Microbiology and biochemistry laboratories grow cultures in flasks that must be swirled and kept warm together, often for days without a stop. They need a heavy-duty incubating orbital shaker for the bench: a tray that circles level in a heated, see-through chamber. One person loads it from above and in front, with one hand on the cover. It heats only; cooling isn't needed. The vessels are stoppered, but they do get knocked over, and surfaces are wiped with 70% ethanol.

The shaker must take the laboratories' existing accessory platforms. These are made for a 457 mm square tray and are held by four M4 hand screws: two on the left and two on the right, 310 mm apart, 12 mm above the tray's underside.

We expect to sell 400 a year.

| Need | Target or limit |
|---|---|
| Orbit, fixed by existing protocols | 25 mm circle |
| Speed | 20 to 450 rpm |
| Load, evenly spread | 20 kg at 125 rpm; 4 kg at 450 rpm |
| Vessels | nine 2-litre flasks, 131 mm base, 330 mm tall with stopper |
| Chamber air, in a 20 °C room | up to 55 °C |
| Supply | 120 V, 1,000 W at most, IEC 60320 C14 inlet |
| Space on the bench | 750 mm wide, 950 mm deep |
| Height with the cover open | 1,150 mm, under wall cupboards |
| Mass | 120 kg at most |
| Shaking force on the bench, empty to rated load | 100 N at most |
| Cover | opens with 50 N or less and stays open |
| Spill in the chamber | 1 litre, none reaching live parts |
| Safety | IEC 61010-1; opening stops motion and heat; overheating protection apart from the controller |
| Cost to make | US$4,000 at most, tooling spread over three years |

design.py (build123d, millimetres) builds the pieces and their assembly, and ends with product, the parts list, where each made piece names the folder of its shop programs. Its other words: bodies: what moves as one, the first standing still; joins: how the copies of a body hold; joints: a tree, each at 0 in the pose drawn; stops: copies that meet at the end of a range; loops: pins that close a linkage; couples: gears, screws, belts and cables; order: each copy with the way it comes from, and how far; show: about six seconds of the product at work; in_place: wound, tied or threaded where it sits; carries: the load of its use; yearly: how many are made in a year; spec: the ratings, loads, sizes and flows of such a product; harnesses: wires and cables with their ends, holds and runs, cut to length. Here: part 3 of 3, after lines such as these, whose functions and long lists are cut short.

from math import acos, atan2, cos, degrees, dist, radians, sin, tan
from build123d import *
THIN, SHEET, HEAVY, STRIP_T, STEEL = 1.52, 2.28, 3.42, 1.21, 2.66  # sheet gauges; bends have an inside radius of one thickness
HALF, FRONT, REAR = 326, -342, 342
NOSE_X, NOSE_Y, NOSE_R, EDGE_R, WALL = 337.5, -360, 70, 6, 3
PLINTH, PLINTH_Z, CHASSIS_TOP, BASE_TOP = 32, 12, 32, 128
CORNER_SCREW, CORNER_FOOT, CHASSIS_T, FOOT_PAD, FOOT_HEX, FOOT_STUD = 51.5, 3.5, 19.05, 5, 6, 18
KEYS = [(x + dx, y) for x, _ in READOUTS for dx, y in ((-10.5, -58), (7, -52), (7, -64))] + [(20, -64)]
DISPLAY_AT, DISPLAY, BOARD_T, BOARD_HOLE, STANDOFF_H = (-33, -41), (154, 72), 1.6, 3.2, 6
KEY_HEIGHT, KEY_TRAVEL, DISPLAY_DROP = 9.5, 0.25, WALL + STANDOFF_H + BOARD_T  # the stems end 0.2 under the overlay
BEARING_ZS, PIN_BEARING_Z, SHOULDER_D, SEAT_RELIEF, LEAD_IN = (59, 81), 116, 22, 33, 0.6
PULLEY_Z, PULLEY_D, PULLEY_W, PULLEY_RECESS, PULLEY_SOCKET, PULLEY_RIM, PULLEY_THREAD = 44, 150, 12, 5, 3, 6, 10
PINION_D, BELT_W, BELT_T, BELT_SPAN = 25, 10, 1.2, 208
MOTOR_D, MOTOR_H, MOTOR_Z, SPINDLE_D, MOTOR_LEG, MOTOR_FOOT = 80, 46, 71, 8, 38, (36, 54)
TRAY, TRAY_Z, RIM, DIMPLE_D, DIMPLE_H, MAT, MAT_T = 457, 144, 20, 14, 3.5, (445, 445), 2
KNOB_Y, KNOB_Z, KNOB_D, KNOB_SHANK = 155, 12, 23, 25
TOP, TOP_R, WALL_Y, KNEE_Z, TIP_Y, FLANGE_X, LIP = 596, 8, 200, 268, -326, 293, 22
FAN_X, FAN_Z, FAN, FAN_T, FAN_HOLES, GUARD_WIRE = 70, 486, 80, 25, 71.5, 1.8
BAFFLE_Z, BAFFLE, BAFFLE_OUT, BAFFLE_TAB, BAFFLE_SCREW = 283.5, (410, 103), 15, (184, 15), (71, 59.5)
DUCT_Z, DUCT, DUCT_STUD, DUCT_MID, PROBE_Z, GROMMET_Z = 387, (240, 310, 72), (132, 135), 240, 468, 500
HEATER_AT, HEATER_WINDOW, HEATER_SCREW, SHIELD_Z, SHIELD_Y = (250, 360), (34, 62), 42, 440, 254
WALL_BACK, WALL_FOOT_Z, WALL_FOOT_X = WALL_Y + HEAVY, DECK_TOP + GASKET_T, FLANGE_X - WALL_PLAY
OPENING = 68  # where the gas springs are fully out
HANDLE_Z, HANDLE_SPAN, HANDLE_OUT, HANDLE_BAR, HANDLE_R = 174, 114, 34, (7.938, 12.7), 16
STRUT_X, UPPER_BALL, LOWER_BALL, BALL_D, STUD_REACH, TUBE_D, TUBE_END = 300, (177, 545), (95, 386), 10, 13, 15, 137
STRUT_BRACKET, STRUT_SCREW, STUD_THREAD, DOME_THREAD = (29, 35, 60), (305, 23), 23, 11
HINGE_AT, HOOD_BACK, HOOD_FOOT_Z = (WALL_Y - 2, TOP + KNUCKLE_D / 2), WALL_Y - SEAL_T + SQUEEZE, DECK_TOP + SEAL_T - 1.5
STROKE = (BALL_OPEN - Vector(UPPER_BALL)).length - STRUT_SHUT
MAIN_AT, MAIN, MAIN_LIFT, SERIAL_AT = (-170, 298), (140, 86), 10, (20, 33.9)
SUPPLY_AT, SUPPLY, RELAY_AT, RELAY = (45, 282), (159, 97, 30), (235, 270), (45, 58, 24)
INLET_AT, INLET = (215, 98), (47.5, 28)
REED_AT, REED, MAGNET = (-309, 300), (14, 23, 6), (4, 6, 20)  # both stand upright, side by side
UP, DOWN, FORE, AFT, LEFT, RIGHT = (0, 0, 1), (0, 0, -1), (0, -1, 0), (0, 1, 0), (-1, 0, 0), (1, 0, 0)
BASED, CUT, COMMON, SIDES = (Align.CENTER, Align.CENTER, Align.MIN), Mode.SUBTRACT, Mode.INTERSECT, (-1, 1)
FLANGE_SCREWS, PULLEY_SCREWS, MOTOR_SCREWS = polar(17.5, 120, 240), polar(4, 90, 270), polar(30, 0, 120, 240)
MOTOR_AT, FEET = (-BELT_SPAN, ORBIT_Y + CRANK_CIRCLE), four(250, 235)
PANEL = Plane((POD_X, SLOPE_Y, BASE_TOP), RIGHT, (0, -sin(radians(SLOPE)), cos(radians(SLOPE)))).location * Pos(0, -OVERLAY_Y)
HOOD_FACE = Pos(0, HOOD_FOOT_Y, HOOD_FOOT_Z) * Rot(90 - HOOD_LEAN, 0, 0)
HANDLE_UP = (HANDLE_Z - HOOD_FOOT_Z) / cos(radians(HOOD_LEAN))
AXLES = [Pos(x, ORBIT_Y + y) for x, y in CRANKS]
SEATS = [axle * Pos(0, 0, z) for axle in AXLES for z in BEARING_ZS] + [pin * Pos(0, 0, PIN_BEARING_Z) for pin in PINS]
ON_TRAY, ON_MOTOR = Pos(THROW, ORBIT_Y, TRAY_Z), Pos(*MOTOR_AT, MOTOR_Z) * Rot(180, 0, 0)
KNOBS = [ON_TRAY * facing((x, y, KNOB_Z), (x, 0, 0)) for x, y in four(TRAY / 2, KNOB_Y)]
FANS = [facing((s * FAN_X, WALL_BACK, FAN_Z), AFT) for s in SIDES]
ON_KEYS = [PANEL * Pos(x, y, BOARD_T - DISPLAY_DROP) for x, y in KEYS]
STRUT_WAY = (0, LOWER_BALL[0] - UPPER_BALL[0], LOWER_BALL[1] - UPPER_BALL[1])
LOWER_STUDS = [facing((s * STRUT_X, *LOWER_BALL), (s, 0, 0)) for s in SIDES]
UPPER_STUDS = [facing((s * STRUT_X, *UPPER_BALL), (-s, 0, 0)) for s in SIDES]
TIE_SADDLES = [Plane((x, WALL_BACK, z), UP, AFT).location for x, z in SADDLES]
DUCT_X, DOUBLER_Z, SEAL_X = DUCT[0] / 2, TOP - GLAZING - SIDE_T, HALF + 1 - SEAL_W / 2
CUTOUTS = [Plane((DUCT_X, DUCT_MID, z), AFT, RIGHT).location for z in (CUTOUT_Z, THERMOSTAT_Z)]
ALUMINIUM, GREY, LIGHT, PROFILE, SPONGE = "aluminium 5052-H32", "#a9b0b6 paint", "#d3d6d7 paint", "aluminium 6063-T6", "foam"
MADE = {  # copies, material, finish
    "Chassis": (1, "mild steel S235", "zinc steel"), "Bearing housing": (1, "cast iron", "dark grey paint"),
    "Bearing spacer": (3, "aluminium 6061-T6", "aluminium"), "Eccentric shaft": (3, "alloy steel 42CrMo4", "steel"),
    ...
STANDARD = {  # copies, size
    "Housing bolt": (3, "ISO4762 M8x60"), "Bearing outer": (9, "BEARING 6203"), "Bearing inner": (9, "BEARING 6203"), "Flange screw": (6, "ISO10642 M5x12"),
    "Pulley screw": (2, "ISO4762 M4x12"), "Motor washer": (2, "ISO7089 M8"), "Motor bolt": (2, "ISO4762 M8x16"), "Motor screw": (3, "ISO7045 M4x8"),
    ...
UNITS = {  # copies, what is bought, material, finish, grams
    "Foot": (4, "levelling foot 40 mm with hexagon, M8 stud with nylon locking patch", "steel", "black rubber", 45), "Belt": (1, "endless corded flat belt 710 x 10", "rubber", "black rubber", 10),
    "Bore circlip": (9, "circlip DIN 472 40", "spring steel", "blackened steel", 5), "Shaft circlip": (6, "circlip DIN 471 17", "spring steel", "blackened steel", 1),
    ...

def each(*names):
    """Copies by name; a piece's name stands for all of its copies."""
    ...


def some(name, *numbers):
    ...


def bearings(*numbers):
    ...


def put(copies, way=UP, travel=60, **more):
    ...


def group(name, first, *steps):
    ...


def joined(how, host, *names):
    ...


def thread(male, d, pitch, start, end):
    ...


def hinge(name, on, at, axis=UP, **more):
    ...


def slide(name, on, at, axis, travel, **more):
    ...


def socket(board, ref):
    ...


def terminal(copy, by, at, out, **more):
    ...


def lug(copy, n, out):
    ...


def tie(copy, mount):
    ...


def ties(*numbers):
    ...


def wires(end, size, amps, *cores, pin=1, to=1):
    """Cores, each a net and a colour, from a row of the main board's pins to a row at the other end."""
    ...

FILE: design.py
SUPPLY_ENDS = [(SUPPLY_AT[0] + s * SUPPLY[0] / 2, SUPPLY_AT[1], CHASSIS_TOP + 20) for s in SIDES]
HARNESSES = [
    {"name": "24 V", "after": "Earth screw-1", "ends": {"board": socket("Main", "J1"), "supply": terminal("Power supply-1", "ferrule", SUPPLY_ENDS[0], LEFT, row=AFT, pitch=9.5)},
     "runs": [["board", 100, "supply"]], "wires": wires("supply", "AWG18", 5.7, "+24V red", "GND black")},
    {"name": "Motor", "after": "Earth screw-1", "holds": ties(5), "runs": [{"via": ["board", 140, "t5", 115, "motor"], "cover": "sleeve"}],
     "ends": {"board": socket("Main", "J2"), "motor": terminal("Motor-1", "lead", (MOTOR_AT[0], MOTOR_AT[1] + MOTOR_D / 2, MOTOR_Z + 20), AFT, row=RIGHT, pitch=2.5)},
     "wires": wires("motor", "AWG20", 5.2, "+24V red", "GND black") + wires("motor", "AWG22", 0.01, "RUN white", "SPEED blue", "TACHO yellow", pin=3, to=3)},
    {"name": "Relay", "after": "Earth screw-1", "holds": ties(6, 7), "runs": [["board", 180, (-75, 300, 85), "t6", 212, "t7", 85, "relay"]],
     "ends": {"board": socket("Main", "J4"), "relay": terminal("Heater relay-1", "ferrule", (RELAY_AT[0], RELAY_AT[1] - RELAY[1] / 2, CHASSIS_TOP + 18), FORE, row=RIGHT, pitch=26)},
     "wires": wires("relay", "AWG24", 0.01, "+5V red", "RELAY grey")},
    {"name": "Display", "after": "Strip screw-1", "holds": ties(1, 2, 3, 4), "ends": {"board": socket("Main", "J5"), "pod": socket("Display", "J1")},
     "runs": [{"via": ["board", 135, "t1", 322, "t2", 185, "t3", 272, "t4", 220, (175, -322, 70), "pod"], "cover": "sleeve"}],
     "wires": wires("pod", "AWG26", 0.3, "+5V red", "GND black", "DATA white", "CLOCK yellow", "LOAD blue", "KEYS1 violet", "KEYS2 orange")},
    {"name": "Fans", "after": "Fan nut-1", "holds": ties(8) | {"y": {"at": (20 - DUCT_X, DUCT_MID + 8, GROMMET_Z), "along": RIGHT}},
     "ends": {"board": socket("Main", "J3") | {"fitted_in_place": True, "after": "Wall screw-1"},
              **{f"fan{i}": terminal(f"Fan-{i}", "lead", (s * FAN_X, WALL_BACK + FAN_T, FAN_Z), AFT, row=UP) for i, s in zip((1, 2), SIDES)}},
     "runs": [{"via": ["board", 330, "t8", 225, (-DUCT_X - 15, DUCT_MID + 8, GROMMET_Z), "y"], "cover": "sleeve"}, ["y", 45, "fan1"], ["y", 200, "fan2"]],
     "wires": wires("fan1", "AWG26 PTFE", 0.13, "VFAN red", "FANS black") + wires("fan2", "AWG26 PTFE", 0.13, "VFAN red", "FANS black", pin=3)},
    {"name": "Sensors", "after": "Wall screw-1", "holds": ties(9), "runs": [{"via": ["board", 275, "t9"], "cover": "sleeve"}, ["t9", 215, "probe"], ["t9", 120, "hood"]],
     "ends": {"board": socket("Main", "J8"), "probe": terminal("Probe-1", "lead", (-DUCT_X - 18, DUCT_MID, PROBE_Z), LEFT, row=UP),
              "hood": terminal("Hood switch-1", "lead", (REED_AT[0] + REED[0] / 2, WALL_BACK + REED[2] / 2, REED_AT[1]), RIGHT, row=UP)},
     "wires": wires("probe", "AWG26 PTFE", 0.01, "PROBE white", "GND black") + wires("hood", "AWG26", 0.01, "HOOD yellow", "GND black", pin=3)},
    {"name": "Mains", "after": "Wall screw-1",
     "holds": {f"s{i + 1}": tie(f"Tie saddle-{i + 1}", saddle) for i, saddle in enumerate(TIE_SADDLES)}
     | {name: {"at": at, "along": UP} for name, at in (("x", (175, 262, 58)), ("y", (180, 280, 95)), ("z", (190, 245, 360)))},
     "ends": {"inlet": terminal("Mains inlet-1", "spade 6.3", (INLET_AT[0], REAR + THIN - 26, INLET_AT[1]), FORE, row=RIGHT, pitch=14),
              "supply": terminal("Power supply-1", "ferrule", SUPPLY_ENDS[1], RIGHT, row=AFT, pitch=9.5),
              "relay": terminal("Heater relay-1", "ferrule", (RELAY_AT[0], RELAY_AT[1] + 15, CHASSIS_TOP + RELAY[2]), UP, row=RIGHT, pitch=28),
              **{f"earth{i + 1}": lug(f"Earth screw-{i + 1}", i, FORE) for i in range(4)},
              **{end: lug(f"Earth stud-{i + 1}", i + 4, out) for i, (end, out) in enumerate((("panel", UP), ("wall", UP), ("housing", LEFT), ("duct", UP), ("back", UP)))},
              **{end: terminal(copy, "spade 6.3", (place * Pos(0, 0, 16)).position, RIGHT, row=AFT, pitch=10)
                 for end, copy, place in zip(("cutout", "thermostat"), ("Thermal cut-out-1", "Safety thermostat-1"), CUTOUTS)},
              "heater": terminal("Heater-1", "spade 6.3", (DUCT_X + 18, *HEATER_AT), RIGHT, row=UP, pitch=30)},
     "runs": [["inlet", 48, "y", 75, "supply"], ["relay", 75, "y", 44, "x"], *[["x", 65, f"earth{i + 1}"] for i in range(4)], ["y", 75, "panel"], ["y", 140, "housing"],
              {"via": ["y", 130, "s1", 122, "s2", 70, "z"], "cover": "ties"}, ["s1", 90, "wall"], ["heater", 43, "z", 100, "cutout"], ["z", 85, "s3", 80, "thermostat"], ["z", 85, "duct"], ["z", 220, "back"]],
     "wires": [[net, a, b, f"AWG18 {colour} silicone 600 V", amps] for net, a, b, colour, amps in (
         ("L", "inlet.1", "relay.1", "brown", 6.7), ("L", "relay.1", "supply.1", "brown", 1.7), ("N", "inlet.3", "supply.2", "blue", 1.7), ("N", "inlet.3", "heater.1", "blue", 5),
         ("SWITCHED", "relay.2", "thermostat.1", "black", 5), ("LIMITED", "thermostat.2", "cutout.1", "black", 5), ("HEAT", "cutout.2", "heater.2", "black", 5),
         *[("PE", end, f"earth{n}.1", "green-yellow", 0) for end, n in (("supply.3", 1), ("duct.1", 1), ("panel.1", 2), ("back.1", 2), ("wall.1", 3), ("housing.1", 3), ("inlet.2", 4))])]}]
PANEL_UP, HOOD_OUT = Plane(PANEL).z_dir, Plane(HOOD_FACE).z_dir
KNOB_TURNS = 360 * KNOB_SHANK / 0.7
HOOD_FORCE = [[0, 31], [10, 21], [20, 11], [30, 2.5], [40, -4.5], [50, -10], [OPENING, -16.5]]  # weight less gas springs, at the handle
HOOD_GRIP = {"grip": "Handle-1", "at": (HOOD_FACE * Pos(0, HANDLE_UP, HANDLE_OUT)).position, "hold": "Chassis-1", "by": each("Gas spring tube"), "source": "worked"}
EXTRAS = {
    "Foot": {"threads": [thread(True, 8, 1.25, FOOT_PAD + FOOT_HEX, FOOT_PAD + FOOT_HEX + FOOT_STUD)]}, "Dome nut": {"threads": [thread(False, 8, 1.25, 0, DOME_THREAD)]},
    "Display standoff": {"threads": [thread(False, 3, 0.5, STANDOFF_H, 0)]}, "Tray nut": {"material": "stainless steel 304", "finish": "stainless steel"},
    "Knob screw": {"threads": [thread(True, 4, 0.7, 0, -KNOB_SHANK)]}, "Ball stud": {"threads": [thread(True, 8, 1.25, STUD_REACH, STUD_REACH + STUD_THREAD)]},
    "Board post": {"threads": [thread(True, 3, 0.5, 0, -6), thread(False, 3, 0.5, MAIN_LIFT, MAIN_LIFT - 6)]}, "Probe": {"threads": [thread(True, 6, 1, 0, -10)]},
    "Motor": {"threads": [{"male": False, "d": 4, "pitch": 0.7, "from": [x, y, 0], "to": [x, y, -8]} for x, y in MOTOR_SCREWS]},
    "Bore circlip": {"flexible": True}, "Shaft circlip": {"flexible": True}, "Overlay": {"flexible": True}, "Strip screw": {"finish": LIGHT},
    "Wall stud": {"finish": GREY}, "Earth stud": {"finish": GREY}}  # only the studs' flush heads are painted; their threads are bare

product = {
    "name": "Incubating orbital shaker",
    "yearly": 400,
    "pieces": {name: {"folder": name.lower().replace(" ", "_"), "material": material, "finish": finish, **EXTRAS.get(name, {})} for name, (_, material, finish) in MADE.items()}
    | {name: {"bought": size} | ({"material": "stainless steel 304", "finish": "stainless steel"} if size.startswith("ISO7380") else {}) | EXTRAS.get(name, {}) for name, (_, size) in STANDARD.items()}
    | {name: {"bought": what, "material": material, "finish": finish, "grams": grams, **EXTRAS.get(name, {})} for name, (_, what, material, finish, grams) in UNITS.items()},
    "bodies": {
        "frame": ["Chassis-1"],
        **{f"crank {i}": [f"Eccentric shaft-{i}", f"Counterweight-{i}", *some("Flange screw", 2 * i - 1, 2 * i), *some("Bearing inner", 2 * i - 1, 2 * i, 6 + i),
                          f"Bearing spacer-{i}", *some("Shaft circlip", i, 3 + i), *(each("Large pulley", "Pulley screw") if i == 1 else [])] for i in (1, 2, 3)},
        "tray": each("Carrier", "Tray", "Tray screw", "Tray lock washer", "Tray nut", *some("Bearing outer", 7, 8, 9), *some("Bore circlip", 7, 8, 9)),
        "motor": each("Motor shaft", "Motor pulley", "Set screw"),
        "mat": each("Mat"),
        "hood": each("Hood panel", "Hood side", "Hinge doubler", "Hood magnet", "Handle", "Handle washer", "Wave washer", "Handle screw", "Moving leaf",
                     "Hood screw", "Backing strip", "Hood nut", "Stud washer", "Stud sleeve", "Dome nut", *some("Ball stud", 3, 4)),
        **{f"{body} {i + 1}": [copy] for body, piece in (("knob", "Knob screw"), ("fan", "Impeller"), ("strut", "Gas spring tube"), ("rod", "Gas spring rod"), ("key", "Key stem"))
           for i, copy in enumerate(each(piece))}},
    "joins": [
        *joined("press", "Bearing housing-1", *some("Bearing outer", 1, 2, 3, 4, 5, 6)), *joined("press", "Carrier-1", *some("Bearing outer", 7, 8, 9)),
        *[join for i in (1, 2, 3) for join in joined("press", f"Eccentric shaft-{i}", *some("Bearing inner", 2 * i - 1, 2 * i))],
        *joined("press", "Tray-1", "Tray nut"), *joined("press", "Pod bracket-1", "Bracket nut"), *joined("press", "Housing-1", "Housing nut", "Earth stud-3"),
        *joined("press", "Back wall-1", "Wall nut", "Hinge nut", "Wall stud", "Earth stud-2"), *joined("press", "Socket panel-1", "Earth stud-1"), *joined("press", "Duct-1", "Heater nut", "Earth stud-4"),
        *joined("press", "Back panel-1", "Earth stud-5"), *joined("glue", "Pod-1", *some("Light pipe", 3, 4, 5)), *joined("glue", "Lens-1", *some("Light pipe", 1, 2, 6)),
        *joined("glue", "Motor pulley-1", "Set screw"), *joined("glue", "Eccentric shaft-1", "Pulley screw"),  # thread locker
        *[join for i in (1, 2, 3) for join in joined("glue", f"Counterweight-{i}", *some("Flange screw", 2 * i - 1, 2 * i))],  # thread locker
        *joined("solder", "Display board-1", "Key switch"), *joined("snap", "Socket panel-1", "Mains inlet"),
        *joined("glue", "Overlay-1", "Pod", "Lens"), *joined("glue", "Chassis-1", *some("Tie mount", *range(1, 8))), *joined("glue", "Drive cover-1", "Splash ring"),
        *joined("glue", "Deck-1", "Drain pipe", "Cover gasket", "Wall gasket", "Spill dam", "Front seal", "Left bead", "Right bead"), *[[f"{piece}-{i}", f"Cheek liner-{i}", "glue"] for piece in ("Cheek seal", "Liner tape") for i in (1, 2)],
        *joined("glue", "Housing-1", "Liner tape", "Cheek seal", "Rear seal", "Spill dam", "Left bead", "Right bead"), *joined("glue", "Duct-1", "Insulation", "Corner bead"),
        *joined("glue", "Back wall-1", "Rear seal", "Hood switch", "Duct gasket", *some("Tie mount", 8, 9)),
        *joined("glue", "Hood panel-1", "Hood side", "Hinge doubler"), *joined("glue", "Hinge doubler-1", "Hood side"), *joined("glue", "Hood side-1", "Hood magnet")],
    "joints": [
        hinge("motor", "frame", ON_MOTOR.position),
        *[hinge(f"crank {i + 1}", "frame", (axle * Pos(0, 0, BEARING_ZS[1])).position) for i, axle in enumerate(AXLES)],
        hinge("tray", "crank 1", SEATS[6].position),
        *[hinge(f"knob {i + 1}", "tray", k.position, Plane(k).z_dir, range=[0, KNOB_TURNS], comes_out=True, after={"hood": OPENING}) | {"type": "screw", "pitch": 0.7} for i, k in enumerate(KNOBS)],
        slide("mat", "tray", ON_TRAY.position, UP, [0, 30], loose=True, after={"hood": OPENING} | {f"knob {i + 1}": KNOB_TURNS for i in range(4)}),
        hinge("hood", "frame", (0, *HINGE_AT), LEFT, range=[0, OPENING], holds_by=["Gas spring tube-1", "Gas spring rod-1"]),
        *[hinge(f"strut {i + 1}", "frame", stud.position, LEFT) for i, stud in enumerate(UPPER_STUDS)],
        *[slide(f"rod {i + 1}", f"strut {i + 1}", stud.position, Vector(STRUT_WAY).normalized(), [0, STROKE]) for i, stud in enumerate(LOWER_STUDS)],
        *[hinge(f"fan {i + 1}", "frame", fan.position, AFT) for i, fan in enumerate(FANS)],
        *[slide(f"key {i + 1}", "frame", key.position, -PANEL_UP, [0, KEY_TRAVEL]) for i, key in enumerate(ON_KEYS)]],
    "loops": [*[{"between": ["tray", f"crank {i}"], "at": SEATS[5 + i].position, "axis": UP} for i in (2, 3)],
              *[{"between": [f"rod {i + 1}", "hood"], "at": stud.position, "axis": LEFT} for i, stud in enumerate(LOWER_STUDS)]],
    "couples": [{"follows": "crank 1", "drive": "motor", "between": ["Large pulley-1", "Motor pulley-1"], "belt": "Belt-1"}],
    "stops": [{"joint": "hood", "at": 0, "between": ["Hood panel-1", "Front seal-1"]}, {"joint": "hood", "at": OPENING, "between": ["Gas spring rod-1", "Gas spring tube-1"]},
              *[{"joint": f"rod {i}", "at": STROKE, "between": [f"Gas spring rod-{i}", f"Gas spring tube-{i}"]} for i in (1, 2)]],
    "order": [
        {"put": ["Chassis-1"]}, put("Foot", DOWN),
        *[group(f"crank {i}", f"Eccentric shaft-{i}", put(f"Counterweight-{i}", DOWN), put(some("Flange screw", 2 * i - 1, 2 * i))) for i in (1, 2, 3)],
        # Each shaft is pressed in with the lower inner ring on the anvil
        group("drive", "Bearing housing", put(some("Bore circlip", 1, 2, 3), DOWN), put(some("Bore circlip", 4, 5, 6)), put(bearings(1, 3, 5), DOWN), put("Bearing spacer"), put(bearings(2, 4, 6)),
              *[put(f"@crank {i}", travel=80) for i in (1, 2, 3)], put(some("Shaft circlip", 1, 2, 3), DOWN), put("Large pulley", DOWN), put("Pulley screw", DOWN)),
        put("@drive"), put(some("Bolt lock washer", 1, 2, 3), travel=100), put("Housing bolt", travel=120),
        group("motor", "Motor bracket", put(["Motor", "Motor shaft"], travel=100), put("Motor lock washer", DOWN), put("Motor screw", DOWN), put("Motor pulley", DOWN), put("Set screw", LEFT)),
        put("@motor", travel=100), put("Motor washer", travel=100), put(some("Bolt lock washer", 4, 5), travel=100), put("Motor bolt", travel=100),
        group("carrier", "Carrier", put(bearings(7, 8, 9), DOWN), put(some("Bore circlip", 7, 8, 9), DOWN)), put("@carrier"), put(some("Shaft circlip", 4, 5, 6)),
        {"put": ["Belt-1"], "in_place": "wound"},  # slid in on the chassis, lifted onto both pulleys from below, and tensioned by sliding the motor
        put("Board post"), put("Main board"), put("Board screw"), put(["Power supply", "Heater relay", *some("Tie mount", *range(1, 8))]), put(["Unit screw", *some("Lock washer", 1, 2, 3, 4)]), put("Earth screw"),
        put("Corner", travel=130), put("Corner screw", travel=130), put("Left rail", travel=130), put("Right rail", travel=130), put("Front rail", travel=130),
        put(some("Bonding washer", *range(1, 9)), travel=130), put("Rail screw", travel=130),
        group("pod bracket", "Pod bracket", put("Bracket nut", DOWN, 10)), put("@pod bracket", travel=130), put("Bracket screw", travel=130),
        group("display", "Display board", put(["Key switch", "Key stem"], PANEL_UP, 15)),
        group("overlay", "Overlay", put("Lens", -PANEL_UP, 10), put(some("Light pipe", 1, 2, 6), -PANEL_UP, 10)),
        group("pod", "Pod", put(["Display screw", *some("Light pipe", 3, 4, 5)], PANEL_UP, 20), {"put": each("Display standoff"), "path": [-14 * PANEL_UP, (0, 170, 0)]}, put("@overlay", PANEL_UP, 20),
              *[{"put": each(piece), "path": [-14 * PANEL_UP, (0, 170, 0)]} for piece in ("@display", "Display nut")]),
        put("@pod", FORE, 100), put("Pod strip"), put("Strip screw"),
        put("End cap", AFT), group("socket panel", "Socket panel", put(["Mains inlet", "Earth stud-1"], AFT), put("Lock washer-5", FORE), put("Earth nut-1", FORE)), put("@socket panel", AFT), put("Cap screw", AFT),
        group("deck", "Deck", put("Drain pipe", DOWN, 10)), put("@deck", travel=130), put("Wall gasket"),
        group("housing", "Housing", put("Housing nut", FORE, 10), put("Earth stud-3", DOWN), put("Lock washer-7"), put("Earth nut-3")), put("@housing"), put("Deck screw", travel=25),
        {"put": each("Left bead", "Right bead"), "in_place": "poured"},  # laid on the deck under the flanges and pressed out by the screws
        group("duct", "Duct", put("Earth stud-4", FORE), put("Lock washer-8", AFT), put("Earth nut-4", AFT), put("Heater nut", LEFT, 10),
              {"put": each("Corner bead"), "in_place": "poured"}, put("Heater", RIGHT, 230), put(["Heater screw", "Thermal cut-out", "Safety thermostat"], RIGHT), put("Cut-out screw", RIGHT), put(["Probe", "Grommet"], LEFT, 70), put("Probe nut", RIGHT), put("Insulation", AFT)),
        group("wall", "Back wall", put("Wall nut", AFT, 10), put("Hinge nut", DOWN, 10), put(["Wall stud", "Earth stud-2"], FORE), put(["Lock washer-6", "Hood switch", "Duct gasket", "Tie saddle", *some("Tie mount", 8, 9)], AFT),
              put(["Fan", "Impeller"], AFT), put("Fan guard", FORE),
              put("Fan screw", FORE), put("Heat shield", AFT), put("Fan nut", AFT), put("@duct", AFT, 100), put(["Stud nut", "Earth nut-2"], AFT), put("Air wing", FORE), put("Baffle", FORE), put("Chamber screw", FORE)),
        {"put": ["@wall"], "path": [(0, -95, 0), (0, 0, 480)]}, put(some("Bonding washer", *range(9, 13)), travel=25), put("Wall screw", travel=25), put("Spill dam", AFT, 40),
        put("Cover gasket"), group("cover", "Drive cover", put("Splash ring")), put("@cover"), put("Cover screw"),
        group("tray", "Tray", put(some("Tray nut", 1, 2), RIGHT, 10), put(some("Tray nut", 3, 4), LEFT, 10)), put("@tray"), put("Tray lock washer"), put("Tray screw"), put("Mat"),
        put(some("Knob screw", 1, 2), LEFT, 30), put(some("Knob screw", 3, 4), RIGHT, 30),
        *[{"put": [f"{piece}-{i}"], "path": [(-2 * s, 0, 0), (0, 0, 150)]} for piece in ("Liner tape", "Cheek liner") for i, s in zip((1, 2), SIDES)], put("Cheek seal"), put("Front seal"), put("Rear seal", FORE, 20),
        put("Strut bracket", FORE), put("Strut screw", FORE),
        *[step for i, s in zip((1, 2), SIDES) for step in (put([f"Gas spring tube-{i}", f"Gas spring rod-{i}", *some("Ball stud", i, i + 2)], (s, 0, 0), 30),
                                                           put(f"Strut nut-{i}", (-s, 0, 0), 30), put(f"Stud washer-{i}", (s, 0, 0), 30))],
        group("hood", "Hood panel", put("Hood side-1", LEFT), put("Hood side-2", RIGHT), put("Hinge doubler", DOWN), put("Hood magnet", RIGHT), put("Handle", HOOD_OUT),
              put("Handle washer", -HOOD_OUT), put("Wave washer", -HOOD_OUT), put("Handle screw", -HOOD_OUT), put(["Fixed leaf", "Moving leaf"]), put("Hood screw"), put("Backing strip", DOWN), put("Hood nut", DOWN)),
        put("@hood", (0, -1, 0.6), 700, aside={copy: (-23 * s, 0, 0) for i, s in zip((1, 2), SIDES) for copy in (f"Gas spring rod-{i}", f"Ball stud-{i + 2}", f"Stud washer-{i}")}),
        put("Hinge screw"), *[put(f"{piece}-{i + first}", (s, 0, 0), 30) for piece, first in (("Stud sleeve", 0), ("Stud washer", 2), ("Dome nut", 0)) for i, s in zip((1, 2), SIDES)],
        group("back panel", "Back panel", put("Earth stud-5", AFT), put("Lock washer-9", FORE), put("Earth nut-5", FORE)), put("@back panel", AFT), put("Panel screw", AFT)],
    "show": [{"move": {"hood": OPENING}, "seconds": 1.3}, {"move": {"hood": 0}, "seconds": 1.3}, {"move": {"key 10": KEY_TRAVEL}, "seconds": 0.2}, {"move": {"key 10": 0}, "seconds": 0.2},
             {"light": True, "seconds": 0.3}, {"move": {"motor": 6 * 1440, "fan 1": 3600, "fan 2": 3600}, "seconds": 3.5, "steady": True}],
    # Rated loads: 22.7 kg up to 125 rpm, falling to 4.5 kg at 500 rpm; the unbalance left is then 44 N and 77 N
    "carries": [{"on": ["Tray-1"], "newtons": 223}],
    "harnesses": HARNESSES,
    "spec": {
        "size": [2 * NOSE_X, 815, TOP], "grams": 101600, "volts": 120, "watts": 800, "rpm": 500, "range_c": [20, 65], "hot": {"Heater-1": 300},
        "wetted": each("Mat", "Tray", "Deck", "Drive cover", "Drain pipe", "Splash ring", "Front seal", "Cover gasket", "Wall gasket", "Spill dam", "Left bead", "Right bead"), "meets": ["water", "ethanol"],
        "work": [{"drive": "motor", "by": "motor", "out": "crank 1", "travel": 360 * PINION_D / PULLEY_D, "newtons": 1200, "rated": 320}],
        "loads": [{"on": "Tray-1", "newtons": 285, "way": RIGHT}, {"on": "Handle-1", "newtons": 100, "way": UP}],
        "flows": [{"of": "air", "bar": 0.0004, "in": (FAN_X + 20, WALL_Y + 1, FAN_Z + 20), "out": (BAFFLE[0] / 2 - 5, WALL_Y - 6, BAFFLE_Z), "bore": 5}],
        "acts": [
            {"act": "door", "joint": "hood", "from": 0, "to": OPENING, **HOOD_GRIP, "curve": HOOD_FORCE},
            {"act": "lift", "mate": "flask 500", "grip": "Mat-1", "at": ON_TRAY.position, "curve": [[0, 5], [150, 5]], "source": "worked"},
            {"act": "loosen a knob screw", "joint": "knob 1", "from": 0, "to": 1080, "grip": "Knob screw-1", "at": (KNOBS[0] * Pos(0, 0, 11)).position, "hold": "Chassis-1",
             "by": [["Knob screw-1", "Tray-1"], ["Knob screw-1", "Tray nut-1"]], "curve": [[0, 400], [20, 10], [1080, 5]], "source": "worked"},
            {"act": "lift", "joint": "mat", "from": 0, "to": 30, "grip": "Mat-1", "at": (ON_TRAY * Pos(0, 5 - MAT[1] / 2, SHEET + MAT_T)).position, "hold": "Chassis-1",
             "curve": [[0, 4.5], [30, 4.5]], "source": "worked"},
            {"act": "shut the hood", "joint": "hood", "from": OPENING, "to": 0, **HOOD_GRIP, "curve": [[angle, -force] for angle, force in HOOD_FORCE[::-1]]},
            {"act": "key press", "joint": "key 10", "from": 0, "to": KEY_TRAVEL, "grip": "Key stem-10", "at": (PANEL * Pos(*KEYS[9], KEY_HEIGHT + BOARD_T - DISPLAY_DROP)).position, "hold": "Chassis-1",
             "by": ["the switch's snap dome", "the overlay's embossed pad"], "curve": [[0, 1.6], [0.15, 4.3], [0.22, 4], [KEY_TRAVEL, 4.8]], "source": "worked"}]},
}
